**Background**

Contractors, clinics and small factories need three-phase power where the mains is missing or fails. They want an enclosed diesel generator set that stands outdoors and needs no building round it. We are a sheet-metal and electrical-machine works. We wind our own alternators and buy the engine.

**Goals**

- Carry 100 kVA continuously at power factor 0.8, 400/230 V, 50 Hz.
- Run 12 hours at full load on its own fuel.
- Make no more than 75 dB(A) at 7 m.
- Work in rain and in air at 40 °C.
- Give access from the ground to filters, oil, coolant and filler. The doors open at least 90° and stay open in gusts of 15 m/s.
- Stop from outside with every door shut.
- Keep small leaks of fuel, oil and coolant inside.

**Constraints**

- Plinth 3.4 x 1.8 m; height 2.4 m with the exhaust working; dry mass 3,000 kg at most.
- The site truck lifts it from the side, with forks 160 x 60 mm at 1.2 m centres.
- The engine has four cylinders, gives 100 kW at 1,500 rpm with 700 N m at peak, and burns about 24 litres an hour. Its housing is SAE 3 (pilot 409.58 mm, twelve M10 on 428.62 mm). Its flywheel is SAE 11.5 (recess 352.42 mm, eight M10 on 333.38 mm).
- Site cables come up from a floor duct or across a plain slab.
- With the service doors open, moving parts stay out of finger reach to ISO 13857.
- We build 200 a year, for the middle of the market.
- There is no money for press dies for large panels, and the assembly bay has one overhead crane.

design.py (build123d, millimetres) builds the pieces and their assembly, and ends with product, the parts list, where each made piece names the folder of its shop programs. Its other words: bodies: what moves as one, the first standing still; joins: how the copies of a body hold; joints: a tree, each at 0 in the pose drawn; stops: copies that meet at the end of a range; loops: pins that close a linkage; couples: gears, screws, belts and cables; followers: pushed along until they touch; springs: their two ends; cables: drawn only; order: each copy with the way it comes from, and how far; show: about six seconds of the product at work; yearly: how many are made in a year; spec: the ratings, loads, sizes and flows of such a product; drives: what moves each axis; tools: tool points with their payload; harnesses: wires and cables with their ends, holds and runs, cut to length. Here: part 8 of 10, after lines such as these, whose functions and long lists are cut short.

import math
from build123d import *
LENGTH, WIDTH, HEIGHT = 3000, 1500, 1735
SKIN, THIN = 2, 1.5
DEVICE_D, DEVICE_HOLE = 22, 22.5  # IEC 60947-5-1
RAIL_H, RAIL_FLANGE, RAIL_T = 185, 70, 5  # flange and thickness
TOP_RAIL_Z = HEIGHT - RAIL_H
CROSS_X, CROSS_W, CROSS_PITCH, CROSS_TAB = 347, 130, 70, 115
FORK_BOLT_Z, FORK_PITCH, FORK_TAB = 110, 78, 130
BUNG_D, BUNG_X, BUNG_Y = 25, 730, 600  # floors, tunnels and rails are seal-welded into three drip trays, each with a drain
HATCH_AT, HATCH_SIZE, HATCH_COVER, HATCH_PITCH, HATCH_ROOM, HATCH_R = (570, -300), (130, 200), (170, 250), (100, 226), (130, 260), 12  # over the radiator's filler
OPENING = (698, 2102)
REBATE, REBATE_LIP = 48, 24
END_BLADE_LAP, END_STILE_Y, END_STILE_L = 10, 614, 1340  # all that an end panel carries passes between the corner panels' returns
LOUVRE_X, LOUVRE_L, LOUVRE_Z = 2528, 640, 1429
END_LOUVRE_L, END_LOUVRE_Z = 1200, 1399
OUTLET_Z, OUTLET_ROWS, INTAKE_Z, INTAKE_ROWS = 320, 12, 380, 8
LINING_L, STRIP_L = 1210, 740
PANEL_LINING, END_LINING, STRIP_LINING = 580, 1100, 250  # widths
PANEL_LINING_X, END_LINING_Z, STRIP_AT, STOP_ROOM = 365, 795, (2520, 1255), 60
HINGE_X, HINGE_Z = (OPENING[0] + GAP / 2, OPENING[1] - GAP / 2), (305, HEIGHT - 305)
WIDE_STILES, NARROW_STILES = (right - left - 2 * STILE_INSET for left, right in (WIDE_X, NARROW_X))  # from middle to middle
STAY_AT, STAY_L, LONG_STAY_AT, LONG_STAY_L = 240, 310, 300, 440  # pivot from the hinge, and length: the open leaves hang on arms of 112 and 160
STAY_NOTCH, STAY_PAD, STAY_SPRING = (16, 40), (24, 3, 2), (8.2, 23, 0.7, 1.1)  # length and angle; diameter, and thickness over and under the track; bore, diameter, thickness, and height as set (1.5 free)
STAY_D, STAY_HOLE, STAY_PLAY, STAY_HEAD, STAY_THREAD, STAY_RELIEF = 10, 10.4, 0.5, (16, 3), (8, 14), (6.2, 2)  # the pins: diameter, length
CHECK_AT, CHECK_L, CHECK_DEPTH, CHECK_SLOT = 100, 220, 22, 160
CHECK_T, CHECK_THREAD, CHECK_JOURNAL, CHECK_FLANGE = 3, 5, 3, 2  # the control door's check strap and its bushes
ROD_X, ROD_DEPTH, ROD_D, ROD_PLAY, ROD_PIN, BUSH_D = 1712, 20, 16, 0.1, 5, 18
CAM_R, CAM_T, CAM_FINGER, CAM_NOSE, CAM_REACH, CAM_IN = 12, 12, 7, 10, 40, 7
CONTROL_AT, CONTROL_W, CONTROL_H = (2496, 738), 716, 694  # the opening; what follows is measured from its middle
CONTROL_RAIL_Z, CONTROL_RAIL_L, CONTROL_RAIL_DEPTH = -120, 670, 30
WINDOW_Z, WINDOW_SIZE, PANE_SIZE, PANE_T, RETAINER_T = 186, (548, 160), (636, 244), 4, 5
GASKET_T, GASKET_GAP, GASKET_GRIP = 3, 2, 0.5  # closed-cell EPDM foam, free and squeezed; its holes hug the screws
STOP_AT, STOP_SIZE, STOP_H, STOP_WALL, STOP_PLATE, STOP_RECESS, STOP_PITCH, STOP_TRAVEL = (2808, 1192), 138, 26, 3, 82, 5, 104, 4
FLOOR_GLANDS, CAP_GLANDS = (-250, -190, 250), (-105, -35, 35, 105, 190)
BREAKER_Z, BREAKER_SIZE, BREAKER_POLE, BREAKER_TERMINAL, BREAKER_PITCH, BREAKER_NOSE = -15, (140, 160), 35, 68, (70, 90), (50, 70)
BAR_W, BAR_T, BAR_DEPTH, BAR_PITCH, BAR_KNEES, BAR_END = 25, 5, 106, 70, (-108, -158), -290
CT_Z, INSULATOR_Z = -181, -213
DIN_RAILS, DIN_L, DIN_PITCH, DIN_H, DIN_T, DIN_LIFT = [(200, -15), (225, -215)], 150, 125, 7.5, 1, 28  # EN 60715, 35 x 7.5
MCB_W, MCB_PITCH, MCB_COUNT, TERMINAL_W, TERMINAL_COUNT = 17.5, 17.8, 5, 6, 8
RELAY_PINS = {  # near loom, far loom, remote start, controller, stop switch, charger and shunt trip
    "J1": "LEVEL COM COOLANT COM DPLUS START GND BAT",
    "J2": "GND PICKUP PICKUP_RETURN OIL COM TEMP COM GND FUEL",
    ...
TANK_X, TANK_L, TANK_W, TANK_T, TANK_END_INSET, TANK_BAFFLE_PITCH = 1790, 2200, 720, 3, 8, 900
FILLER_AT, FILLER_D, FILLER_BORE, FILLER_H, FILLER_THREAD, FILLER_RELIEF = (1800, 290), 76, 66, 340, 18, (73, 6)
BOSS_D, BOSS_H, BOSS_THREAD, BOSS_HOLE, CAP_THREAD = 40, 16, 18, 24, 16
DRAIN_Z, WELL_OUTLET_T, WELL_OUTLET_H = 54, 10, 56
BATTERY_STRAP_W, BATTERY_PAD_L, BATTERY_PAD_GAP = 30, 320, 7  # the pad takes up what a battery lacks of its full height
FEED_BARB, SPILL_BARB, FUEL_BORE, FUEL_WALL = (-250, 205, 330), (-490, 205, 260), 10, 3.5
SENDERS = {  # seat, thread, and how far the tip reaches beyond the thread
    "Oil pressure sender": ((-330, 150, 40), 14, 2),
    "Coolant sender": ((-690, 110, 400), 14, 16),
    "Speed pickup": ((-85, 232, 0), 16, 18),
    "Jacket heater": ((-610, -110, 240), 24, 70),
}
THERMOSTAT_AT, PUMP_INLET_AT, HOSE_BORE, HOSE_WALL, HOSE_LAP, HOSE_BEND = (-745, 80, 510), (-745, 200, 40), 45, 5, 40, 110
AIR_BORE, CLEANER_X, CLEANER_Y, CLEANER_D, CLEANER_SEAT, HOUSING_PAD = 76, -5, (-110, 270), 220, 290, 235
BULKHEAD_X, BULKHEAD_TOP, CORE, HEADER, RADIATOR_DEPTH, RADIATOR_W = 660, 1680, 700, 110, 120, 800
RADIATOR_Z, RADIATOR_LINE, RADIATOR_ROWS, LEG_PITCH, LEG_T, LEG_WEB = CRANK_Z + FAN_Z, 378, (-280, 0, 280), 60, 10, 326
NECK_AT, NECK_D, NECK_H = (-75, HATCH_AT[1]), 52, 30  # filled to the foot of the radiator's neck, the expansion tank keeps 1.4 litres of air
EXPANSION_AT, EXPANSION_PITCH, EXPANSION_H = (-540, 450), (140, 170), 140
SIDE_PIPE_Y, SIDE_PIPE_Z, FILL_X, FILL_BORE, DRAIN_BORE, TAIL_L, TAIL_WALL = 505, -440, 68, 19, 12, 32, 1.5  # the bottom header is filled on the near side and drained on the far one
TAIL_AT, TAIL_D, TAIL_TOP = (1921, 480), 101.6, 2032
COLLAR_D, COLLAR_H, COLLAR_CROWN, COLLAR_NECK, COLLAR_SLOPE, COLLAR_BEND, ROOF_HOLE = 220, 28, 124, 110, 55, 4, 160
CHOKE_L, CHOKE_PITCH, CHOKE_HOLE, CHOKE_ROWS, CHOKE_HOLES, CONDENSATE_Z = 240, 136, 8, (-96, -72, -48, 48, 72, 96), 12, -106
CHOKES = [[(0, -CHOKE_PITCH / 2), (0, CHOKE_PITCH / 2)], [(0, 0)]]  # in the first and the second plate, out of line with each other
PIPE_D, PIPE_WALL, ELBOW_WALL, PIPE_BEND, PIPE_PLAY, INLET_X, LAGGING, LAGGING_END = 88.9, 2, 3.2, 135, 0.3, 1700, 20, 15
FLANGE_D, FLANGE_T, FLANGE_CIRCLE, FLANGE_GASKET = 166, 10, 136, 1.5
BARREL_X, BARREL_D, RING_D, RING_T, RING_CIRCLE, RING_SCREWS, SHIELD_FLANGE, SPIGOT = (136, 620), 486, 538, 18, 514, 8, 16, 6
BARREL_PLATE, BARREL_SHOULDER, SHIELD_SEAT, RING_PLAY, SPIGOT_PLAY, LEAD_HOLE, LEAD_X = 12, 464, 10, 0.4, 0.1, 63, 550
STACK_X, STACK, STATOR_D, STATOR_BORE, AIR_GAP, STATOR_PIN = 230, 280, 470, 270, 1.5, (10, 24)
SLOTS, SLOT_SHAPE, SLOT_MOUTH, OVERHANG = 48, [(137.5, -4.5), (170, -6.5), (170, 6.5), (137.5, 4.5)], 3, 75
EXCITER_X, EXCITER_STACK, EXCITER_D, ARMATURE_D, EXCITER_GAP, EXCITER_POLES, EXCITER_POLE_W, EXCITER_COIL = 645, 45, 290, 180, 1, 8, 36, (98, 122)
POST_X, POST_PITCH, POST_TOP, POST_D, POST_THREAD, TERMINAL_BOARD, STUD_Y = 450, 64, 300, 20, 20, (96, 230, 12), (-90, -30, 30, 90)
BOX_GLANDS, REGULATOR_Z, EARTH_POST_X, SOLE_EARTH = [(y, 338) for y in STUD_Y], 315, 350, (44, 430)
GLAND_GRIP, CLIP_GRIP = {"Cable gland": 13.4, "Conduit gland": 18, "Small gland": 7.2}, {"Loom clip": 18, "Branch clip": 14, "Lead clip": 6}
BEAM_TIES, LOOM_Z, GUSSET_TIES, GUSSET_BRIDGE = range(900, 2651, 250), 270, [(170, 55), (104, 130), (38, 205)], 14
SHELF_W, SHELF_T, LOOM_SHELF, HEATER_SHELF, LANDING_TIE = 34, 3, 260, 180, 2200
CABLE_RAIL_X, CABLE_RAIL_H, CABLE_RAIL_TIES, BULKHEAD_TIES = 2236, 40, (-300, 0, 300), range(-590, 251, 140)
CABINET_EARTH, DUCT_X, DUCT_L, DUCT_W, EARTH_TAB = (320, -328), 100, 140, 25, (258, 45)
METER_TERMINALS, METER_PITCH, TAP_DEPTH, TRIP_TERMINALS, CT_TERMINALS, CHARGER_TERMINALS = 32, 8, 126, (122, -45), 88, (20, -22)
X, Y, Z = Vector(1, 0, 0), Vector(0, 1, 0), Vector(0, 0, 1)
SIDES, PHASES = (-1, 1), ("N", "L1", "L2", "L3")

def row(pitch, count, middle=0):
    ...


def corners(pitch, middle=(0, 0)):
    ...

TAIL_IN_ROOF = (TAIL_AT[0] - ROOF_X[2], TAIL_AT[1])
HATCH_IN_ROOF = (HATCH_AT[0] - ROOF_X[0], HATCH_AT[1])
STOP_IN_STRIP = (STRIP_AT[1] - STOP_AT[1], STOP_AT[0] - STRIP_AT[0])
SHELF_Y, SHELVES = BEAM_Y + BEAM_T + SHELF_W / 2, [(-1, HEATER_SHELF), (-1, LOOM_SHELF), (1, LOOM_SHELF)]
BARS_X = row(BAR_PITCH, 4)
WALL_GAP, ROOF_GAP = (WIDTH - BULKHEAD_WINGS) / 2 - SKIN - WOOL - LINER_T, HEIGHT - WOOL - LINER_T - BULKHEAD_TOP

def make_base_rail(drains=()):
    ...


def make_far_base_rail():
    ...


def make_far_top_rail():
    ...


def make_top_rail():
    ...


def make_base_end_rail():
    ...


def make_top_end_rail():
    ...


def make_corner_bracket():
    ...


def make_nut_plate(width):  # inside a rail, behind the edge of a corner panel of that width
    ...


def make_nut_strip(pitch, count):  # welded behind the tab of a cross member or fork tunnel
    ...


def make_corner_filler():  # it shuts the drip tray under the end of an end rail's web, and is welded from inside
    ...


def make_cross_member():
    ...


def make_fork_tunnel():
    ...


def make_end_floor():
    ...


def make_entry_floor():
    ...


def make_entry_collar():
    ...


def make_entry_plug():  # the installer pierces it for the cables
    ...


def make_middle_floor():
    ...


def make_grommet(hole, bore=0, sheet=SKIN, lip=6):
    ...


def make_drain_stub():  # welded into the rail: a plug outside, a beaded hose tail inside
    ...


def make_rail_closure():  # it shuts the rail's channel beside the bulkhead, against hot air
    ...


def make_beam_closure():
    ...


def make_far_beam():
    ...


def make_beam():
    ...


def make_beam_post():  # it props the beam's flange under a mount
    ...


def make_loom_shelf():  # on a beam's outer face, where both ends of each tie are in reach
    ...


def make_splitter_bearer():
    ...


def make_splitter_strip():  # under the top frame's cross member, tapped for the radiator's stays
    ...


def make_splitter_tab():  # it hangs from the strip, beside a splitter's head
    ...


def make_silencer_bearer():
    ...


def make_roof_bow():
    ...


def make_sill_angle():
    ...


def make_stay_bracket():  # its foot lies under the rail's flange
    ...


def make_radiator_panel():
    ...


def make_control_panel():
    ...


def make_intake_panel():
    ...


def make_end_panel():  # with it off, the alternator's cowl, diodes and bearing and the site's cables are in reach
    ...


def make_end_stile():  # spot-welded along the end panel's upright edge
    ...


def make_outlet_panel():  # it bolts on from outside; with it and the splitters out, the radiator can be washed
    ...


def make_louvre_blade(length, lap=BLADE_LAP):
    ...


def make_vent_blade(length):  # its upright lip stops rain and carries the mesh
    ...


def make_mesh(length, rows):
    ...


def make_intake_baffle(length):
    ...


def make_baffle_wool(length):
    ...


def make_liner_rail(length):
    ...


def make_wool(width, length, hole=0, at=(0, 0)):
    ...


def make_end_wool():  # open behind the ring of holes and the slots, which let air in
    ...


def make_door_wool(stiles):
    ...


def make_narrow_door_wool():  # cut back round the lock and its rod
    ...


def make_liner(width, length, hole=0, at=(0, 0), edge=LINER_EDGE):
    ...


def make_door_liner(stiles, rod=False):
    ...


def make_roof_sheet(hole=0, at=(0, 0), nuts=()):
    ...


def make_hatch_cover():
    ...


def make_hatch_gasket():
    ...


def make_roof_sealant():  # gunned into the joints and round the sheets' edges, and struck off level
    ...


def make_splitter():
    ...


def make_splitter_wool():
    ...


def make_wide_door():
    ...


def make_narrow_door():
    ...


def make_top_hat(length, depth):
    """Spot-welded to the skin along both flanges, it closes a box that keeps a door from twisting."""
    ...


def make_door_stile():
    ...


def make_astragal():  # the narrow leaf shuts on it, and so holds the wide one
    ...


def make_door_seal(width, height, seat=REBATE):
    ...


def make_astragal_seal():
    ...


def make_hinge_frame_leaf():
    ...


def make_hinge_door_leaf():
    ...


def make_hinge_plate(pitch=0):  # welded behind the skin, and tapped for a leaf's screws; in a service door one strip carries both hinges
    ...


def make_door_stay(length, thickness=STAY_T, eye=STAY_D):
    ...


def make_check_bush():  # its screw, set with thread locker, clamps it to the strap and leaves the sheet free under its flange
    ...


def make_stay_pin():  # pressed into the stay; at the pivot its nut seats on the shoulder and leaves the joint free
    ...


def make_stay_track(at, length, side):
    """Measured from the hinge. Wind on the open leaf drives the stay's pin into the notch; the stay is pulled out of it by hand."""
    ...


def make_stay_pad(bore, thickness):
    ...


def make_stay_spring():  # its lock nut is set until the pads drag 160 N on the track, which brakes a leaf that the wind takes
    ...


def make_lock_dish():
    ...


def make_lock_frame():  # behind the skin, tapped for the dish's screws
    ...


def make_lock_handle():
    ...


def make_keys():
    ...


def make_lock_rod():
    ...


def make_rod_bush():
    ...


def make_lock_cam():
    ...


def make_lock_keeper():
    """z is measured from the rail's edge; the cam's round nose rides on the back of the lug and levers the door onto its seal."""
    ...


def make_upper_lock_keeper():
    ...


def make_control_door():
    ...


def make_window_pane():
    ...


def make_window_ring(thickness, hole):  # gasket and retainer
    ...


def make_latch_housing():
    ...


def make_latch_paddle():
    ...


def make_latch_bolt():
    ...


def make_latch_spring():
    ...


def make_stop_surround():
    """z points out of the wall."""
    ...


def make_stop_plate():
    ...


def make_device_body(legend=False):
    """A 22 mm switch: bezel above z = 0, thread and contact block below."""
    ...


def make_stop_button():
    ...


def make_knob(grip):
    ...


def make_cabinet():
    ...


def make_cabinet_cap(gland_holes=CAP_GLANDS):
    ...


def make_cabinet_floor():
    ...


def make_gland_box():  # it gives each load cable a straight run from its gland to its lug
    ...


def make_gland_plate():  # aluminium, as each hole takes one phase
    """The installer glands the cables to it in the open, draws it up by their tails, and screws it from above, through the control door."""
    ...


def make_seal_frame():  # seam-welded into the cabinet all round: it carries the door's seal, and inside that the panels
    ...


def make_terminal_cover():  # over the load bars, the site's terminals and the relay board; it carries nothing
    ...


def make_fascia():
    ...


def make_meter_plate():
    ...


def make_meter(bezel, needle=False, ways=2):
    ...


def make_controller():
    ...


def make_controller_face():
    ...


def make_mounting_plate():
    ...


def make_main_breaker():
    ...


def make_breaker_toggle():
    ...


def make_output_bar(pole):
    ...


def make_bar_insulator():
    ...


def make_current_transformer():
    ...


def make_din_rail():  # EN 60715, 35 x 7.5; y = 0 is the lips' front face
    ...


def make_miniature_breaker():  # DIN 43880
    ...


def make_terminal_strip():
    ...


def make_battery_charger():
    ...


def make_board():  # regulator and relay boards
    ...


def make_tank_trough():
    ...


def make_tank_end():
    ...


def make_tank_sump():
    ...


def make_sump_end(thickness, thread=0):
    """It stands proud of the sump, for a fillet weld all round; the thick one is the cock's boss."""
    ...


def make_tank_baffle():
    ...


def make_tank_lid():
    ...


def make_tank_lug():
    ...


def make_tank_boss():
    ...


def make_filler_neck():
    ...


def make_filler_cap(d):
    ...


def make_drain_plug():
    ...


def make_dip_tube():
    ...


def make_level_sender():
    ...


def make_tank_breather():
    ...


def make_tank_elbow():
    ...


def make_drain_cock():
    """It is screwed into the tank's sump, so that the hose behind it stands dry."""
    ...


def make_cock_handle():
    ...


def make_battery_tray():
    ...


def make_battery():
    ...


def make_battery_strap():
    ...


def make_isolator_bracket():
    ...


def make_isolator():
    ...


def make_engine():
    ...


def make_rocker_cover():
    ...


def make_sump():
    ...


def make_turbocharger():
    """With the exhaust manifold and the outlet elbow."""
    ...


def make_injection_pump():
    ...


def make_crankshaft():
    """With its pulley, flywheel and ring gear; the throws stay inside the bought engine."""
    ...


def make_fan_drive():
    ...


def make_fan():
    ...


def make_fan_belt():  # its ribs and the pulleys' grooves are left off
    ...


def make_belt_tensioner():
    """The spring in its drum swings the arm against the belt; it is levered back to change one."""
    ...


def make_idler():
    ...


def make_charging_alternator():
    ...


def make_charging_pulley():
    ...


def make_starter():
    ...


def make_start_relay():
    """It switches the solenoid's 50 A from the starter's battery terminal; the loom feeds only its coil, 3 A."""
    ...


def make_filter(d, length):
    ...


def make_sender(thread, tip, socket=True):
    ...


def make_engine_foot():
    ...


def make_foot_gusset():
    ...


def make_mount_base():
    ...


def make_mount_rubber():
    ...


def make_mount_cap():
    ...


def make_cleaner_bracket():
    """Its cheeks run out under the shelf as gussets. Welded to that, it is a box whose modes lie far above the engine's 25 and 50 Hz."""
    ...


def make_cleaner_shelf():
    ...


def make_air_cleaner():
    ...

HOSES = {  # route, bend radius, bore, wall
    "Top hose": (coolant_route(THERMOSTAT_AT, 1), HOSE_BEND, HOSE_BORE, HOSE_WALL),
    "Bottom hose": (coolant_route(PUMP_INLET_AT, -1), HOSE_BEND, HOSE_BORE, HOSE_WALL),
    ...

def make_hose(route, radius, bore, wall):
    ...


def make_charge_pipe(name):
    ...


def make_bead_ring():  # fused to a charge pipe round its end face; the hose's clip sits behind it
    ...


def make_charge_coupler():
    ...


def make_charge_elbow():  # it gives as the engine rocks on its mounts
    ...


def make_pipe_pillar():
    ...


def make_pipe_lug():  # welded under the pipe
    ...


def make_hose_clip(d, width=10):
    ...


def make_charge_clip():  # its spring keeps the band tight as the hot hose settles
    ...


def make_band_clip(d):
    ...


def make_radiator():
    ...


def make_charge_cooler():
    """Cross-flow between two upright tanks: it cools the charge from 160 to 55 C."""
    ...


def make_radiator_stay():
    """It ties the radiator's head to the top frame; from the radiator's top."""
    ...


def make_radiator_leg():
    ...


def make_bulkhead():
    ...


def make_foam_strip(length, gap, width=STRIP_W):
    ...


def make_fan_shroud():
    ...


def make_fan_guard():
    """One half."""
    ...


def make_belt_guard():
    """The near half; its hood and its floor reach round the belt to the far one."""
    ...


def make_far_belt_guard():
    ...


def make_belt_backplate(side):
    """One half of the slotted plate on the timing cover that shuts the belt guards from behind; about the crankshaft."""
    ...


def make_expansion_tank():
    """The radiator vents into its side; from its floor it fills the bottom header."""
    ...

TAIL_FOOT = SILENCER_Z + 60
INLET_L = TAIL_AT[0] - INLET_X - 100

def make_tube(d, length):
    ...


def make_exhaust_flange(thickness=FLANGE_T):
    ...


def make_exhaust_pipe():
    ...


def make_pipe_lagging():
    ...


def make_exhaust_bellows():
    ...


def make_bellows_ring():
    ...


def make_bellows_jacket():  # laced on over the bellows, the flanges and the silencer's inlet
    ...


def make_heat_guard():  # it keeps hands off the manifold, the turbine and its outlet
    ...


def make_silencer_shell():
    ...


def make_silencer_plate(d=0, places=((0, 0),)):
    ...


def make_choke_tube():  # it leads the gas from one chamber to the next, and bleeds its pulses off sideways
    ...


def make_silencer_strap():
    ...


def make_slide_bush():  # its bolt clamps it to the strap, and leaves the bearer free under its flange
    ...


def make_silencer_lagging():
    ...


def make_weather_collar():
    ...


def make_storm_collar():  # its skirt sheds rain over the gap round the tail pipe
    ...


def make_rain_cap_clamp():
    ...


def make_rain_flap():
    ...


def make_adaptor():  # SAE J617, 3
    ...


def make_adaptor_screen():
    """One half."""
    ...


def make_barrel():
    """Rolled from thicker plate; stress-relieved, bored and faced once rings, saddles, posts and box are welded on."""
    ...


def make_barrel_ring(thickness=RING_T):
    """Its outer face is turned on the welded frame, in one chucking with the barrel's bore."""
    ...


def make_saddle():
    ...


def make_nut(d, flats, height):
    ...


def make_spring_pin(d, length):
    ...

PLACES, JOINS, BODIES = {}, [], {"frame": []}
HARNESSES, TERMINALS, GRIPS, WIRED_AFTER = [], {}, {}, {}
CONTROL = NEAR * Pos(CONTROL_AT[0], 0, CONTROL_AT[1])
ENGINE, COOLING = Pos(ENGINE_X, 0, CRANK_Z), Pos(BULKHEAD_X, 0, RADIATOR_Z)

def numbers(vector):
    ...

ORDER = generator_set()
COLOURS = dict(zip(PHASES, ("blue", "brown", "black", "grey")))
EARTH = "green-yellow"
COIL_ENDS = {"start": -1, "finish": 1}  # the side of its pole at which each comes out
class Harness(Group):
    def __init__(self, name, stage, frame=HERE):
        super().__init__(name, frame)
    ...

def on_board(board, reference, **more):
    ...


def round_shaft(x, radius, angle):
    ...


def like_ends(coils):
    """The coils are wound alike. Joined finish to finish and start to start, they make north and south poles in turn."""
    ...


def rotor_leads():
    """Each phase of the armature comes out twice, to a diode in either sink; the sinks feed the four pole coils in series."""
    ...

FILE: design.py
def terminal_box_wiring():
    crown, stack_end = STATOR_BORE / 2 + 50, STACK_X + STACK + OVERHANG
    for phase, (x, y) in zip(PHASES, [(6, -18), (-8, -8), (-8, 8), (6, 18)]):
        lead = Harness(f"Stator lead {phase}", "alternator", ENGINE)
        lead.terminal("winding", ["Stator winding-1"], "lead", (LEAD_X + x, y, crown), Z)
        lead.run("winding", (LEAD_X + x, y, BARREL_D / 2 + 20), f"{phase} under")
        lead.wire(phase, "winding", f"{phase} under", f"50 mm2 silicone {COLOURS[phase]}", 159)
    link = Harness("Star point link", "alternator", ENGINE)
    link.run("star point", "earth post")
    link.wire("N>PE", "star point", "earth post", f"35 mm2 flex {EARTH}")

    def to_regulator(pair, side):
        ties = [pair.tape(f"post {k}", f"Terminal post-{k}", (x, side * (POST_D / 2 + 3.5), BARREL_D / 2 + 24), X) for k, x in ((2, POST_X + POST_PITCH / 2), (3, EARTH_POST_X))]
        return [*ties, f"box tie {side}"]

    tap = Harness("Regulator supply", "alternator", ENGINE)
    tap.terminal("tap", ["Stator winding-1"], "lead", (LEAD_X - 21, 0, crown), Z, row=Y, pitch=3)
    tap.run("tap", (LEAD_X - 21, 0, BARREL_D / 2 + 8), *to_regulator(tap, -1), on_board("Regulator", "J1"), cover="sleeve")
    for k, (net, colour) in enumerate((("TAP", "brown"), ("NEUTRAL", "blue")), 1):
        tap.wire(net, f"tap.{k}", f"J1.{k}", f"1 mm2 silicone {colour}", 2.9)

    def coil_end(lead, k, turn):
        name = f"{turn} of coil {k + 1}"
        lead.terminal(name, [f"Exciter coil-{k + 1}"], "lead", round_shaft(EXCITER_X - 11, EXCITER_COIL[1] - 8, 90 + k * 360 / EXCITER_POLES + 7 * COIL_ENDS[turn]), -X)
        return name

    # The pair rides on the end shield, and is fed up through the lead bush as that goes on; freed in the terminal box, it draws out again with the shield
    field = Harness("Exciter field", "end shield", ENGINE)
    field.tape("shield", "End shield-1", (BARREL_X[1] - 3.5, 0, EXCITER_D / 2 + 14), Z)
    in_box = [*to_regulator(field, 1), on_board("Regulator", "J2")]
    field.finish("alternator", *in_box)
    field.run(field.fork("coils", (BARREL_X[1] - 8, 0, EXCITER_D / 2 - 6), Z), "shield", (stack_end + 5, 0, crown + 20), (LEAD_X + LEAD_HOLE / 2 - 8, 0, BARREL_D / 2 - 5),
              (LEAD_X + 15, 35, BARREL_D / 2 + 24), (LEAD_X - 20, 35, BARREL_D / 2 + 24), *in_box, cover="sleeve")
    for k, net, pin, colour in ((0, "BUS", 2, "red"), (EXCITER_POLES - 1, "FIELD", 1, "black")):
        start = coil_end(field, k, "start")
        field.run("coils", start)
        field.wire(net, start, f"J2.{pin}", f"1 mm2 silicone {colour}", 2.9)
    for k, turn in enumerate(like_ends(EXCITER_POLES)):
        link, side = Harness(f"Exciter link {k + 1}", "exciter", ENGINE), COIL_ENDS[turn]
        first, second = coil_end(link, k, turn), coil_end(link, k + 1, turn)
        link.run(first, round_shaft(EXCITER_X - 28, EXCITER_COIL[1] - 12 + 8 * side, 90 + (k + 0.5) * 360 / EXCITER_POLES + 7 * side), second)
        link.wire(f"COILS{k + 1}", first, second, "1 mm2 silicone white", 2.9)


def heavy_cables():
    for phase, x in zip(PHASES, BARS_X):
        cable = Harness(f"Output cable {phase}", "set")
        TERMINALS[f"{phase} pole"]["fitted_in_place"] = True  # its lug is crimped on once the cable is through both glands
        cable.run(f"{phase} stud", f"{phase} out")
        cable.run(f"{phase} out", (CONTROL_AT[0] + x, -220, 1110), f"{phase} bridge", f"{phase} in", cover="sleeve")
        cable.run(f"{phase} in", f"{phase} pole")
        cable.wire(phase, f"{phase} stud", f"{phase} pole", f"70 mm2 silicone {COLOURS[phase]}", 159)
    for name, net, kind, amps, way in (
        ("Battery plus", "BAT", "70 mm2 flex red", 65, ["plus", (1360, -385, 430), (1415, -400, 720), "starter"]),
        ("Battery minus", "MINUS", "70 mm2 flex black", 65, ["minus", "isolator in"]),
        ("Engine return", "GND", "70 mm2 flex black", 65, ["isolator out", (1840, -400, 580), (1700, -290, 580), "housing"]),
        ("Charging cable", "BAT", "35 mm2 flex red", 65, ["B+", (1130, -350, 905), (1370, -300, 885), "charge"]),
        ("Frame earth", "PE", f"35 mm2 flex {EARTH}", 0, ["sole", (2215, 550, 400), "far beam"]),
        ("Cabinet earth", "PE", f"35 mm2 flex {EARTH}", 0, ["near beam", (2400, -545, 390), "cabinet"]),
    ):
        cable = Harness(name, "set")
        cable.run(*way)
        cable.wire(net, way[0], way[-1], kind, amps)


def near_loom():
    """Battery feed, starter, charging alternator, and the levels of fuel and coolant."""
    loom, web = Harness("Near loom", "set"), -SHELF_Y
    ties = loom.beam_ties(-1, LOOM_SHELF, GLAND_GRIP["Conduit gland"], [LANDING_TIE, *BEAM_TIES[4:1:-1]])
    loom.run(on_board("Relay", "J1"), "near gland", (2306, -640, 270), (2285, -445, LOOM_Z), ties[0], loom.fork("tank", (2040, web, LOOM_Z), X), *ties[1:],
             loom.fork("battery", (1330, web, LOOM_Z), X), loom.fork("riser", (1270, web, LOOM_Z), X), cover="conduit 13")
    loom.run("tank", (1962, -475, 310), (1962, -460, 375), (1960, -350, 470), "fuel level", cover="sleeve")
    loom.run("battery", (1275, -490, 310), (1275, -502, 370), "fused tap", cover="sleeve")
    loom.run("riser", (1195, -490, 310), (1170, -490, 440), *loom.gusset_ties(1, CLIP_GRIP["Branch clip"]), "near clip", loom.fork("engine", (1180, -165, 775), Z), cover="conduit 10")
    loom.run("engine", "block")
    loom.run("engine", (1150, -215, 850), "D+", cover="sleeve")
    loom.run("engine", (1190, -265, 775), (1385, -345, 690), "start relay coil", cover="sleeve")
    wall = [loom.tie(f"bulkhead {z}", "Bulkhead-1", (BULKHEAD_X + SKIN + 3.5, EXPANSION_AT[0], RADIATOR_Z + z), Z) for z in BULKHEAD_TIES]
    loom.run("riser", *loom.beam_ties(-1, LOOM_SHELF, 6, BEAM_TIES[1::-1]), (720, -520, 305), *wall, "coolant level", cover="sleeve")
    for pin, end, kind, amps in ((1, "fuel level.1", "1 mm2 yellow", 0.02), (2, "fuel level.2", "1 mm2 white", 0.02), (3, "coolant level.1", "1 mm2 violet", 0.02), (4, "coolant level.2", "1 mm2 white", 0.02),
                                 (5, "D+", "1 mm2 orange", 0.12), (6, "start relay coil", "1.5 mm2 pink", 3), (7, "block", "2.5 mm2 black", 7), (8, "fused tap", "2.5 mm2 red", 7)):
        loom.wire(RELAY_PINS["J1"].split()[pin - 1], f"J1.{pin}", end, kind, amps)


def far_loom():
    """Fuel solenoid, oil pressure, coolant temperature and speed."""
    loom, x = Harness("Far loom", "set"), CONTROL_AT[0] + FLOOR_GLANDS[0]
    loom.run(on_board("Relay", "J2"), "far gland", (x, -610, 310), (x, -480, 372), *[f"rail {y}" for y in CABLE_RAIL_TIES], (x, 470, 372), (x - 10, 480, LOOM_Z),
             *loom.beam_ties(1, LOOM_SHELF, GLAND_GRIP["Conduit gland"], BEAM_TIES[5:1:-1]), (1310, 490, 305), (1300, 480, 420), (1300, 180, 570), "far clip", loom.fork("senders", (1300, 165, 745), Z), cover="conduit 13")
    loom.run("senders", (1330, 230, 790), (1385, 255, 765), "oil pressure sender", cover="sleeve")
    TERMINALS["fuel solenoid"]["keyed"] = "red seal and label"
    loom.run("senders", (1365, 200, 860), "fuel solenoid", cover="sleeve")
    loom.run("senders", "coolant clip", (1100, 145, 870), (1100, 132, 990), (1028, 140, 1030), (1025, 215, 1080), "coolant sender", cover="sleeve")
    loom.run("senders", (1335, 165, 785), (1350, 160, 720), (1400, 156, 690), "pickup clip", (1530, 225, 690), (1610, 345, 715), "speed pickup")
    for pin, end, kind, amps in ((4, "oil pressure sender.1", "1 mm2 green", 0.02), (5, "oil pressure sender.2", "1 mm2 white", 0.02), (6, "coolant sender.1", "1 mm2 violet", 0.02),
                                 (7, "coolant sender.2", "1 mm2 white", 0.02), (8, "fuel solenoid.2", "1.5 mm2 black", 2), (9, "fuel solenoid.1", "1.5 mm2 red", 2)):
        loom.wire(RELAY_PINS["J2"].split()[pin - 1], f"J2.{pin}", end, kind, amps)
    loom.cable("2x0.5 screened cable", 5.5, "J2", "speed pickup", ("PICKUP", 2, 1, "white", 0.01), ("PICKUP_RETURN", 3, 2, "brown", 0.01))  # its screen goes into way 1


def heater_cable():
    cable = Harness("Heater cable", "set")
    strip_ways(cable, "strip", "strip below", [3, 4, 6])
    cable.run("strip", "heater gland", (2700, -600, 250), *cable.beam_ties(-1, HEATER_SHELF, 7.1, BEAM_TIES[:0:-1]), (960, -480, 300), (965, -470, 425), *cable.gusset_ties(-1, 7.1),
              (1068, -185, 790), (1110, -190, 920), "jacket heater")
    cable.cable("3x1.5 cable", 7.1, "strip", "jacket heater", ("HEATER", 3, 1, "brown", 2.6), ("SITE_N", 4, 2, "blue", 2.6), ("PE", 6, 3, EARTH, 0))


def strip_ways(harness, name, side, ways):
    """An end on some of the terminal strip's ways."""
    mouths = row(TERMINAL_W, TERMINAL_COUNT)
    pins = {str(way): numbers(Vector(TERMINALS[side]["at"]) + X * mouths[way - 1]) for way in ways}
    TERMINALS[name] = {**TERMINALS[side], "at": pins[str(ways[len(ways) // 2])], "pins": pins}


def cabinet_wiring():
    """F1 to F3 guard the voltage sensing, F4 the charger, F5 the heater."""
    loom = Harness("Cabinet loom", "cabinet", CONTROL)
    low, high = loom.fork("low", (150, 95, -135), X), loom.fork("high", (DUCT_X, 128, 125), Z)
    loom.run(low, "plate under the duct", cover="spiral")
    loom.run("plate under the duct", "plate over the duct", **{"in": "Wiring duct-1"})
    loom.run("plate over the duct", high, loom.fork("taps fork", (45, 130, 195), X), "plate taps", "plate charger", (-190, 114, 115), "charger above", cover="spiral")
    loom.run("taps fork", "N tap")
    loom.run(high, loom.fork("feeders", (200, 85, 95), Z), cover="spiral")
    loom.run(high, (160, 128, 160), "plate fascia", (320, 120, 120), (325, 110, 20), (290, 62, 20), "fascia socket", cover="spiral")
    strip_ways(loom, "strip", "strip above", [1, 2, 3, 4, 6, 7, 8])
    loom.run(low, loom.fork("supplies", (185, 83, -125), X), "strip")
    for k in range(1, MCB_COUNT + 1):
        if k >= len(PHASES):
            loom.run("feeders", f"F{k} above")
        loom.run("supplies", f"F{k} below")
    forks = [loom.fork(f"{phase} fork", (x + 25, CT_TERMINALS - 6, CT_Z + 58), X) for phase, x in zip(PHASES[1:3], BARS_X[1:3])]
    loom.run(low, *forks[::-1], cover="ties")
    loom.wire("SENSE_N", "N tap", "fascia socket.1", "1 mm2 blue", 0.05)
    for k, (phase, fork) in enumerate(zip(PHASES[1:], [*forks, low]), 1):
        loom.run(fork, f"{phase} transformer")
        loom.wire(f"SENSE_{phase}", f"F{k} below", f"fascia socket.{k + 1}", f"1 mm2 {COLOURS[phase]}", 0.05)
        loom.wire(f"AMPS_{phase}", f"{phase} transformer.1", f"fascia socket.{k + 4}", "1 mm2 red", 4)
        loom.wire("PE", f"{phase} transformer.2", f"{PHASES[k + 1]} transformer.2" if k < 3 else "fascia socket.8", "1 mm2 white", 4)
    loom.wire("PE", "L1 transformer.2", "strip.8", f"1 mm2 {EARTH}")
    loom.wire("PE", "strip.7", "fascia socket.9", f"1 mm2 {EARTH}")
    for net, first, second, colour, amps in (("SITE_L", "strip.1", "F4 above", "brown", 0.4), ("SITE_L", "strip.2", "F5 above", "brown", 2.6), ("HEATER", "F5 below", "strip.3", "brown", 2.6),
                                             ("CHARGER", "F4 below", "charger above.1", "brown", 0.4), ("SITE_N", "strip.4", "charger above.2", "blue", 0.4), ("PE", "strip.6", "charger above.3", EARTH, 0)):
        loom.wire(net, first, second, f"1 mm2 {colour}", amps)
    # Ahead of F1 to F3 each wire is short-circuit-proof to IEC 61439-1, table 4: in a glass sleeve of its own, apart from the loom and off the plate
    for k, (phase, x, onto) in enumerate(zip(PHASES[1:], row(BREAKER_POLE, 4)[1:], row(MCB_PITCH, MCB_COUNT, DIN_RAILS[0][0])), 1):
        tap, level, depth = Harness(f"Voltage tap {phase}", "cabinet", CONTROL), 150 - 14 * k, 104 - 10 * k
        tap.run(f"{phase} tap", (x + 15, TAP_DEPTH - 4, level), (80, depth + 14, level), (onto - 20, depth, level - 25), f"F{k} above", cover="sleeve")
        tap.wire(phase, f"{phase} tap", f"F{k} above", f"2.5 mm2 silicone {COLOURS[phase]}", 0.05)

    bond = Harness("Cabinet bond", "cabinet", CONTROL)
    strip_ways(bond, "strip", "strip below", [8])
    bond.run("strip", (275, 110, -300), (280, 148, -328), "cabinet stud")
    bond.wire("PE", "strip.8", "cabinet stud", f"4 mm2 {EARTH}")
    spur = Harness("Charger and trip", "cabinet", CONTROL)
    spur.run(on_board("Relay", "J6"), "plate trip", spur.fork("spur", (-135, 122, -115), Z), "shunt trip", cover="spiral")
    spur.run("spur", (-170, 108, -108), "charger below", cover="spiral")
    for pin, end, colour, amps in ((1, "charger below.1", "red", 5), (2, "charger below.2", "black", 5), (3, "shunt trip.1", "violet", 1.5), (4, "shunt trip.2", "black", 1.5)):
        spur.wire(RELAY_PINS["J6"].split()[pin - 1], f"J6.{pin}", end, f"1.5 mm2 {colour}", amps)
    cable = Harness("Stop cable", "control wall", CONTROL)
    cable.run("stop switch", (312, 70, 456), (240, BAR_DEPTH, 450), "stop gland", *[f"plate stop {tie}" for tie in ("right", "top", "left", "high", "middle", "low")], (-150, 130, -75), on_board("Relay", "J5"))
    cable.cable("4x1 cable", 7, "stop switch", "J5", *[(net, k, k, colour, amps) for k, (net, colour, amps) in enumerate(zip(RELAY_PINS["J5"].split(), ("red", "brown", "black", "white"), (5, 5, 0.02, 0.02)), 1)])
    signals = Harness("Controller loom", "cabinet", CONTROL)
    signals.run(on_board("Relay", "J4"), "plate controller", (-305, 100, 30), (-240, 66, 20), "controller engine", cover="spiral")
    for k, net in enumerate(RELAY_PINS["J4"].split(), 1):
        signals.wire(net, f"J4.{k}", f"controller engine.{k}", "0.5 mm2 " + {"CONTROL": "red", "GND": "black"}.get(net, "blue"), 0.5 if net in ("CONTROL", "GND") else 0.05)


def fascia_wiring():
    """Voltages and currents pass through the meters to the controller."""
    loom = Harness("Fascia loom", "fascia", CONTROL)
    earth, power, drop, last = (loom.fork(name, (x, 64, z), along) for name, x, z, along in (("earth", 290, 170, Z), ("power", 225, 295, X), ("drop", 40, 295, X), ("last", -120, 295, X)))
    loom.run("fascia plug", earth, "fascia plug tie", power, "fascia meters", drop, "fascia controller", last, "controller amps", cover="spiral")
    loom.run(drop, "fascia drop", loom.fork("small meters", (5, 68, 218), Z), (5, 78, 140), "hour meter", cover="spiral")
    for fork, end in ((earth, "earth tab"), (power, "power meter"), ("small meters", "voltmeter"), (last, "controller volts")):
        loom.run(fork, end)
    for k, (phase, meter) in enumerate(zip(PHASES, ("hour meter.1", "voltmeter.1", "voltmeter.2", "hour meter.2")), 1):
        chain = [f"fascia plug.{k}", f"power meter.{k}", meter, f"controller volts.{2 * k - 1}"]
        for first, second in zip(chain, chain[1:]):
            loom.wire(f"SENSE_{phase}", first, second, f"0.75 mm2 {COLOURS[phase]}", 0.05)
    for k, phase in enumerate(PHASES[1:], 1):
        loom.wire(f"AMPS_{phase}", f"fascia plug.{k + 4}", f"power meter.{2 * k + 3}", "1 mm2 red", 4)
        loom.wire(f"AMPS_ON_{phase}", f"power meter.{2 * k + 4}", f"controller amps.{k}", "1 mm2 red", 4)
    loom.wire("PE", "controller amps.5", "fascia plug.8", "1 mm2 white", 4)
    loom.wire("PE", "fascia plug.9", "earth tab", f"1 mm2 {EARTH}")
    links = Harness("Switch links", "fascia", CONTROL)
    links.run("controller switches", links.fork("switches", (-82, 76, 155), X))
    for k, name in enumerate(("mode switch", "control switch")):
        links.run("switches", name)
        links.wire(name.split()[0].upper() + "_ON", f"controller switches.{2 * k + 1}", f"{name}.1", "0.5 mm2 blue", 0.02)
        links.wire("GND", f"controller switches.{2 * k + 2}", f"{name}.2", "0.5 mm2 black", 0.02)


for lay in (rotor_leads, terminal_box_wiring, heavy_cables, near_loom, far_loom, heater_cable, cabinet_wiring, fascia_wiring):
    lay()


def copies(name, piece):
    return [place * piece for place in PLACES[name]]


if __name__ == "__main__":
    assembly = Compound(children=[
        *copies("Base rail", make_base_rail()),  # Base rail
        *copies("Far base rail", make_far_base_rail()),  # Far base rail
        *copies("Top rail", make_top_rail()),  # Top rail
        *copies("Far top rail", make_far_top_rail()),  # Far top rail
        *copies("Base end rail", make_base_end_rail()),  # Base end rail
        *copies("Top end rail", make_top_end_rail()),  # Top end rail
        *copies("Corner bracket", make_corner_bracket()),  # Corner bracket
        *copies("Short nut plate", make_nut_plate(OPENING[0])),  # Short nut plate
        *copies("Long nut plate", make_nut_plate(LENGTH - OPENING[1])),  # Long nut plate
        *copies("Cross nut strip", make_nut_strip(CROSS_PITCH, 2)),  # Cross nut strip
        *copies("Fork nut strip", make_nut_strip(FORK_PITCH, 3)),  # Fork nut strip
        *copies("Corner filler", make_corner_filler()),  # Corner filler
        *copies("Cross member", make_cross_member()),  # Cross member
        *copies("Fork tunnel", make_fork_tunnel()),  # Fork tunnel
        *copies("End floor", make_end_floor()),  # End floor
        *copies("Entry floor", make_entry_floor()),  # Entry floor
        *copies("Entry collar", make_entry_collar()),  # Entry collar
        *copies("Entry plug", make_entry_plug()),  # Entry plug
        *copies("Middle floor", make_middle_floor()),  # Middle floor
        *copies("Floor bung", make_grommet(BUNG_D)),  # Floor bung
        *copies("Drain stub", make_drain_stub()),  # Drain stub
        *copies("Rail closure", make_rail_closure()),  # Rail closure
        *copies("Beam closure", make_beam_closure()),  # Beam closure
        *copies("Beam", make_beam()),  # Beam
        *copies("Far beam", make_far_beam()),  # Far beam
        *copies("Beam post", make_beam_post()),  # Beam post
        *copies("Loom shelf", make_loom_shelf()),  # Loom shelf
        *copies("Splitter bearer", make_splitter_bearer()),  # Splitter bearer
        *copies("Splitter strip", make_splitter_strip()),  # Splitter strip
        *copies("Splitter tab", make_splitter_tab()),  # Splitter tab
        *copies("Silencer bearer", make_silencer_bearer()),  # Silencer bearer
        *copies("Roof bow", make_roof_bow()),  # Roof bow
        *copies("Sill angle", make_sill_angle()),  # Sill angle
        *copies("Stay bracket", make_stay_bracket()),  # Stay bracket
        *copies("Radiator panel", make_radiator_panel()),  # Radiator panel
        *copies("Control panel", make_control_panel()),  # Control panel
        *copies("Intake panel", make_intake_panel()),  # Intake panel
        *copies("End panel", make_end_panel()),  # End panel
        *copies("End stile", make_end_stile()),  # End stile
        *copies("Outlet panel", make_outlet_panel()),  # Outlet panel
        *copies("Side louvre blade", make_louvre_blade(LOUVRE_L)),  # Side louvre blade

        *copies("End louvre blade", make_louvre_blade(END_LOUVRE_L, END_BLADE_LAP)),  # End louvre blade
        *copies("Intake blade", make_vent_blade(LOUVRE_L)),  # Intake blade
        *copies("Outlet blade", make_vent_blade(END_LOUVRE_L)),  # Outlet blade
        *copies("Intake mesh", make_mesh(LOUVRE_L, INTAKE_ROWS)),  # Intake mesh
        *copies("Outlet mesh", make_mesh(END_LOUVRE_L, OUTLET_ROWS)),  # Outlet mesh
        *copies("Side baffle", make_intake_baffle(LOUVRE_L)),  # Side baffle
        *copies("End baffle", make_intake_baffle(END_LOUVRE_L)),  # End baffle
        *copies("Side baffle wool", make_baffle_wool(LOUVRE_L)),  # Side baffle wool
        *copies("End baffle wool", make_baffle_wool(END_LOUVRE_L)),  # End baffle wool
        *copies("Liner rail", make_liner_rail(LINING_L)),  # Liner rail
        *copies("Short liner rail", make_liner_rail(STRIP_L)),  # Short liner rail
        *copies("Panel wool", make_wool(PANEL_LINING, LINING_L)),  # Panel wool
        *copies("Panel liner", make_liner(PANEL_LINING, LINING_L)),  # Panel liner
        *copies("Exhaust roof wool", make_wool(PANEL_LINING, LINING_L, ROOF_HOLE, TAIL_IN_ROOF)),  # Exhaust roof wool
        *copies("Exhaust roof liner", make_liner(PANEL_LINING, LINING_L, ROOF_HOLE, TAIL_IN_ROOF)),  # Exhaust roof liner
        *copies("Hatch roof wool", make_wool(PANEL_LINING, LINING_L, HATCH_ROOM, HATCH_IN_ROOF)),  # Hatch roof wool
        *copies("Hatch roof liner", make_liner(PANEL_LINING, LINING_L, HATCH_SIZE, HATCH_IN_ROOF)),  # Hatch roof liner
        *copies("End wool", make_end_wool()),  # End wool
        *copies("End liner", make_liner(END_LINING, LINING_L)),  # End liner
        *copies("Strip wool", make_wool(STRIP_LINING, STRIP_L)),  # Strip wool
        *copies("Strip liner", make_liner(STRIP_LINING, STRIP_L)),  # Strip liner
        *copies("Stop strip wool", make_wool(STRIP_LINING, STRIP_L, STOP_SIZE, STOP_IN_STRIP)),  # Stop strip wool
        *copies("Stop strip liner", make_liner(STRIP_LINING, STRIP_L, STOP_ROOM, STOP_IN_STRIP)),  # Stop strip liner
        *copies("Roof sheet", make_roof_sheet()),  # Roof sheet
        *copies("Exhaust roof sheet", make_roof_sheet(ROOF_HOLE, TAIL_IN_ROOF)),  # Exhaust roof sheet
        *copies("Hatch roof sheet", make_roof_sheet(HATCH_SIZE, HATCH_IN_ROOF, corners(HATCH_PITCH))),  # Hatch roof sheet
        *copies("Hatch cover", make_hatch_cover()),  # Hatch cover
        *copies("Hatch gasket", make_hatch_gasket()),  # Hatch gasket
        *copies("Roof sealant", make_roof_sealant()),  # Roof sealant
        *copies("Splitter", make_splitter()),  # Splitter
        *copies("Splitter wool", make_splitter_wool()),  # Splitter wool
        *copies("Wide door", make_wide_door()),  # Wide door
        *copies("Narrow door", make_narrow_door()),  # Narrow door
        *copies("Door stile", make_door_stile()),  # Door stile
        *copies("Wide door wool", make_door_wool(WIDE_STILES)),  # Wide door wool
        *copies("Wide door liner", make_door_liner(WIDE_STILES)),  # Wide door liner
        *copies("Narrow door wool", make_narrow_door_wool()),  # Narrow door wool
        *copies("Narrow door liner", make_door_liner(NARROW_STILES, rod=True)),  # Narrow door liner
        *copies("Astragal", make_astragal()),  # Astragal
        *copies("Astragal seal", make_astragal_seal()),  # Astragal seal
        *copies("Door seal", make_door_seal(OPENING[1] - OPENING[0], TOP_RAIL_Z - RAIL_H)),  # Door seal
        *copies("Control door seal", make_door_seal(CONTROL_W, CONTROL_H, REBATE + SKIN)),  # Control door seal
        *copies("Hinge frame leaf", make_hinge_frame_leaf()),  # Hinge frame leaf
        *copies("Hinge door leaf", make_hinge_door_leaf()),  # Hinge door leaf
        *copies("Hinge plate", make_hinge_plate()),  # Hinge plate
        *copies("Hinge strip", make_hinge_plate(HINGE_Z[1] - HINGE_Z[0])),  # Hinge strip
        *copies("Door stay", make_door_stay(STAY_L)),  # Door stay
        *copies("Long door stay", make_door_stay(LONG_STAY_L)),  # Long door stay
        *copies("Stay pin", make_stay_pin()),  # Stay pin
        *copies("Stay track", make_stay_track(STAY_AT, STAY_L, -1)),  # Stay track
        *copies("Long stay track", make_stay_track(LONG_STAY_AT, LONG_STAY_L, 1)),  # Long stay track
        *copies("Stay pad", make_stay_pad(STAY_HOLE, STAY_PAD[1])),  # Stay pad
        *copies("Sprung pad", make_stay_pad(STAY_SPRING[0], STAY_PAD[2])),  # Sprung pad
        *copies("Stay spring", make_stay_spring()),  # Stay spring
        *copies("Lock dish", make_lock_dish()),  # Lock dish
        *copies("Lock handle", make_lock_handle()),  # Lock handle
        *copies("Keys", make_keys()),  # Keys
        *copies("Lock rod", make_lock_rod()),  # Lock rod
        *copies("Lock frame", make_lock_frame()),  # Lock frame
        *copies("Rod bush", make_rod_bush()),  # Rod bush
        *copies("Rod pin", make_spring_pin(ROD_PIN, 2 * CAM_R)),  # Rod pin
        *copies("Lock cam", make_lock_cam()),  # Lock cam
        *copies("Lock keeper", make_lock_keeper()),  # Lock keeper
        *copies("Upper lock keeper", make_upper_lock_keeper()),  # Upper lock keeper
        *copies("Control door", make_control_door()),  # Control door
        *copies("Control door rail", make_top_hat(CONTROL_RAIL_L, CONTROL_RAIL_DEPTH)),  # Control door rail
        *copies("Check strap", make_door_stay(CHECK_L, CHECK_T, CHECK_THREAD)),  # Check strap
        *copies("Check bush", make_check_bush()),  # Check bush
        *copies("Window pane", make_window_pane()),  # Window pane
        *copies("Window gasket", make_window_ring(GASKET_T, 5 - GASKET_GRIP)),  # Window gasket
        *copies("Window retainer", make_window_ring(RETAINER_T, 5)),  # Window retainer
        *copies("Latch housing", make_latch_housing()),  # Latch housing
        *copies("Latch paddle", make_latch_paddle()),  # Latch paddle
        *copies("Latch bolt", make_latch_bolt()),  # Latch bolt
        *copies("Latch spring", make_latch_spring()),  # Latch spring
        *copies("Stop surround", make_stop_surround()),  # Stop surround
        *copies("Stop plate", make_stop_plate()),  # Stop plate
        *copies("Stop switch", make_device_body()),  # Stop switch
        *copies("Stop button", make_stop_button()),  # Stop button
        *copies("Ring nut", make_nut(DEVICE_D, 27, 5)),  # Ring nut
        *copies("Cabinet", make_cabinet()),  # Cabinet
        *copies("Cabinet cap", make_cabinet_cap()),  # Cabinet cap
        *copies("Cabinet floor", make_cabinet_floor()),  # Cabinet floor
        *copies("Gland box", make_gland_box()),  # Gland box
        *copies("Gland plate", make_gland_plate()),  # Gland plate
        *copies("Seal frame", make_seal_frame()),  # Seal frame
        *copies("Fascia", make_fascia()),  # Fascia
        *copies("Terminal cover", make_terminal_cover()),  # Terminal cover
        *copies("Meter plate", make_meter_plate()),  # Meter plate
        *copies("Voltmeter", make_meter(72, needle=True)),  # Voltmeter
        *copies("Hour meter", make_meter(72)),  # Hour meter
        *copies("Power meter", make_meter(96, ways=10)),  # Power meter
        *copies("Controller", make_controller()),  # Controller
        *copies("Controller face", make_controller_face()),  # Controller face
        *copies("Selector", make_device_body(legend=True)),  # Selector
        *copies("Selector knob", make_knob(18)),  # Selector knob
        *copies("Mounting plate", make_mounting_plate()),  # Mounting plate
        *copies("Main breaker", make_main_breaker()),  # Main breaker
        *copies("Breaker toggle", make_breaker_toggle()),  # Breaker toggle
        *copies("Inner output bar", make_output_bar(0.5)),  # Inner output bar
        *copies("Outer output bar", make_output_bar(1.5)),  # Outer output bar
        *copies("Bar insulator", make_bar_insulator()),  # Bar insulator
        *copies("Current transformer", make_current_transformer()),  # Current transformer
        *copies("DIN rail", make_din_rail()),  # DIN rail
        *copies("Miniature breaker", make_miniature_breaker()),  # Miniature breaker
        *copies("Terminal strip", make_terminal_strip()),  # Terminal strip
        *copies("Battery charger", make_battery_charger()),  # Battery charger
        *copies("Relay board", make_board()),  # Relay board
        *copies("Regulator board", make_board()),  # Regulator board
        *copies("Tank trough", make_tank_trough()),  # Tank trough
        *copies("Tank end", make_tank_end()),  # Tank end
        *copies("Tank sump", make_tank_sump()),  # Tank sump
        *copies("Sump end", make_sump_end(TANK_T)),  # Sump end
        *copies("Sump outlet", make_sump_end(WELL_OUTLET_T, BOSS_THREAD)),  # Sump outlet
        *copies("Tank baffle", make_tank_baffle()),  # Tank baffle
        *copies("Tank lid", make_tank_lid()),  # Tank lid
        *copies("Tank lug", make_tank_lug()),  # Tank lug
        *copies("Tank boss", make_tank_boss()),  # Tank boss
        *copies("Filler neck", make_filler_neck()),  # Filler neck
        *copies("Filler cap", make_filler_cap(FILLER_D)),  # Filler cap
        *copies("Drain plug", make_drain_plug()),  # Drain plug
        *copies("Dip tube", make_dip_tube()),  # Dip tube
        *copies("Level sender", make_level_sender()),  # Level sender
        *copies("Tank breather", make_tank_breather()),  # Tank breather
        *copies("Tank elbow", make_tank_elbow()),  # Tank elbow
        *copies("Drain cock", make_drain_cock()),  # Drain cock
        *copies("Cock handle", make_cock_handle()),  # Cock handle
        *copies("Battery tray", make_battery_tray()),  # Battery tray
        *copies("Battery", make_battery()),  # Battery
        *copies("Battery strap", make_battery_strap()),  # Battery strap
        *copies("Battery pad", make_foam_strip(BATTERY_PAD_L, BATTERY_PAD_GAP, BATTERY_STRAP_W)),  # Battery pad
        *copies("Isolator bracket", make_isolator_bracket()),  # Isolator bracket
        *copies("Isolator", make_isolator()),  # Isolator
        *copies("Isolator key", make_knob(20)),  # Isolator key
        *copies("Engine", make_engine()),  # Engine
        *copies("Crankshaft", make_crankshaft()),  # Crankshaft
        *copies("Rocker cover", make_rocker_cover()),  # Rocker cover
        *copies("Sump", make_sump()),  # Sump
        *copies("Turbocharger", make_turbocharger()),  # Turbocharger
        *copies("Injection pump", make_injection_pump()),  # Injection pump
        *copies("Fan drive", make_fan_drive()),  # Fan drive
        *copies("Fan", make_fan()),  # Fan
        *copies("Fan belt", make_fan_belt()),  # Fan belt
        *copies("Belt tensioner", make_belt_tensioner()),  # Belt tensioner
        *copies("Idler", make_idler()),  # Idler
        *copies("Charging alternator", make_charging_alternator()),  # Charging alternator
        *copies("Charging pulley", make_charging_pulley()),  # Charging pulley
        *copies("Starter", make_starter()),  # Starter
        *copies("Start relay", make_start_relay()),  # Start relay
        *copies("Oil filter", make_filter(94, 160)),  # Oil filter
        *copies("Fuel filter", make_filter(84, 170)),  # Fuel filter
        *copies("Oil pressure sender", make_sender(*SENDERS["Oil pressure sender"][1:])),  # Oil pressure sender
        *copies("Coolant sender", make_sender(*SENDERS["Coolant sender"][1:])),  # Coolant sender
        *copies("Speed pickup", make_sender(*SENDERS["Speed pickup"][1:])),  # Speed pickup
        *copies("Jacket heater", make_sender(*SENDERS["Jacket heater"][1:], socket=False)),  # Jacket heater
        *copies("Engine foot", make_engine_foot()),  # Engine foot
        *copies("Foot gusset", make_foot_gusset()),  # Foot gusset
        *copies("Mount base", make_mount_base()),  # Mount base
        *copies("Mount rubber", make_mount_rubber()),  # Mount rubber
        *copies("Mount cap", make_mount_cap()),  # Mount cap
        *copies("Cleaner bracket", make_cleaner_bracket()),  # Cleaner bracket
        *copies("Cleaner shelf", make_cleaner_shelf()),  # Cleaner shelf
        *copies("Air cleaner", make_air_cleaner()),  # Air cleaner
        *copies("Air hose", make_hose(*HOSES["Air hose"])),  # Air hose
        *copies("Top hose", make_hose(*HOSES["Top hose"])),  # Top hose
        *copies("Bottom hose", make_hose(*HOSES["Bottom hose"])),  # Bottom hose
        *copies("Feed hose", make_hose(*HOSES["Feed hose"])),  # Feed hose
        *copies("Spill hose", make_hose(*HOSES["Spill hose"])),  # Spill hose
        *copies("Vent hose", make_hose(*HOSES["Vent hose"])),  # Vent hose
        *copies("Fill hose", make_hose(*HOSES["Fill hose"])),  # Fill hose
        *copies("Oil drain hose", make_hose(*HOSES["Oil drain hose"])),  # Oil drain hose
        *copies("Fuel drain hose", make_hose(*HOSES["Fuel drain hose"])),  # Fuel drain hose
        *copies("Breather hose", make_hose(*HOSES["Breather hose"])),  # Breather hose
        *copies("Hot charge pipe", make_charge_pipe("Hot charge pipe")),  # Hot charge pipe
        *copies("Cold charge pipe", make_charge_pipe("Cold charge pipe")),  # Cold charge pipe
        *copies("Bead ring", make_bead_ring()),  # Bead ring
        *copies("Charge coupler", make_charge_coupler()),  # Charge coupler
        *copies("Charge elbow", make_charge_elbow()),  # Charge elbow
        *copies("Pipe pillar", make_pipe_pillar()),  # Pipe pillar
        *copies("Pipe lug", make_pipe_lug()),  # Pipe lug
        *copies("Coolant drain hose", make_hose(*HOSES["Coolant drain hose"])),  # Coolant drain hose
        *copies("Air clip", make_hose_clip(AIR_BORE + 2 * HOSE_WALL)),  # Air clip
        *copies("Coolant clip", make_hose_clip(HOSE_BORE + 2 * HOSE_WALL)),  # Coolant clip
        *copies("Charge clip", make_charge_clip()),  # Charge clip
        *copies("Small clip", make_band_clip(FUEL_BORE + 2 * FUEL_WALL)),  # Small clip
        *copies("Drain clip", make_band_clip(DRAIN_BORE + 2 * FUEL_WALL)),  # Drain clip
        *copies("Fill clip", make_band_clip(FILL_BORE + 2 * FUEL_WALL)),  # Fill clip
        *copies("Radiator", make_radiator()),  # Radiator
        *copies("Charge cooler", make_charge_cooler()),  # Charge cooler
        *copies("Radiator cap", make_filler_cap(NECK_D)),  # Radiator cap
        *copies("Radiator leg", make_radiator_leg()),  # Radiator leg
        *copies("Radiator stay", make_radiator_stay()),  # Radiator stay
        *copies("Bulkhead", make_bulkhead()),  # Bulkhead
        *copies("Bulkhead side strip", make_foam_strip(LINING_L, WALL_GAP)),  # Bulkhead side strip
        *copies("Bulkhead top strip", make_foam_strip(LINING_L, ROOF_GAP)),  # Bulkhead top strip
        *copies("Fan shroud", make_fan_shroud()),  # Fan shroud
        *copies("Fan guard", make_fan_guard()),  # Fan guard
        *copies("Belt guard", make_belt_guard()),  # Belt guard
        *copies("Far belt guard", make_far_belt_guard()),  # Far belt guard
        *copies("Belt backplate", make_belt_backplate(-1)),  # Belt backplate
        *copies("Far belt backplate", make_belt_backplate(1)),  # Far belt backplate
        *copies("Expansion tank", make_expansion_tank()),  # Expansion tank
        *copies("Exhaust pipe", make_exhaust_pipe()),  # Exhaust pipe
        *copies("Exhaust flange", make_exhaust_flange()),  # Exhaust flange
        *copies("Exhaust gasket", make_exhaust_flange(FLANGE_GASKET)),  # Exhaust gasket
        *copies("Exhaust bellows", make_exhaust_bellows()),  # Exhaust bellows
        *copies("Bellows ring", make_bellows_ring()),  # Bellows ring
        *copies("Pipe lagging", make_pipe_lagging()),  # Pipe lagging
        *copies("Bellows jacket", make_bellows_jacket()),  # Bellows jacket
        *copies("Heat guard", make_heat_guard()),  # Heat guard
        *copies("Silencer shell", make_silencer_shell()),  # Silencer shell
        *copies("Silencer end", make_silencer_plate()),  # Silencer end
        *copies("Silencer drain end", make_silencer_plate(BOSS_HOLE, [(0, CONDENSATE_Z)])),  # Silencer drain end
        *copies("First baffle plate", make_silencer_plate(TAIL_D + PIPE_PLAY, CHOKES[0])),  # First baffle plate
        *copies("Second baffle plate", make_silencer_plate(TAIL_D + PIPE_PLAY, CHOKES[1])),  # Second baffle plate
        *copies("Choke tube", make_choke_tube()),  # Choke tube
        *copies("Inlet pipe", make_tube(PIPE_D, INLET_L)),  # Inlet pipe
        *copies("Tail pipe", make_tube(TAIL_D, TAIL_TOP - TAIL_FOOT)),  # Tail pipe
        *copies("Silencer strap", make_silencer_strap()),  # Silencer strap
        *copies("Slide bush", make_slide_bush()),  # Slide bush
        *copies("Silencer lagging", make_silencer_lagging()),  # Silencer lagging
        *copies("Weather collar", make_weather_collar()),  # Weather collar
        *copies("Storm collar", make_storm_collar()),  # Storm collar
        *copies("Rain cap clamp", make_rain_cap_clamp()),  # Rain cap clamp
        *copies("Rain flap", make_rain_flap()),  # Rain flap
        *copies("Adaptor", make_adaptor()),  # Adaptor
        *copies("Adaptor screen", make_adaptor_screen()),  # Adaptor screen
        *copies("Barrel", make_barrel()),  # Barrel
        *copies("Barrel ring", make_barrel_ring()),  # Barrel ring
        *copies("Saddle", make_saddle()),  # Saddle
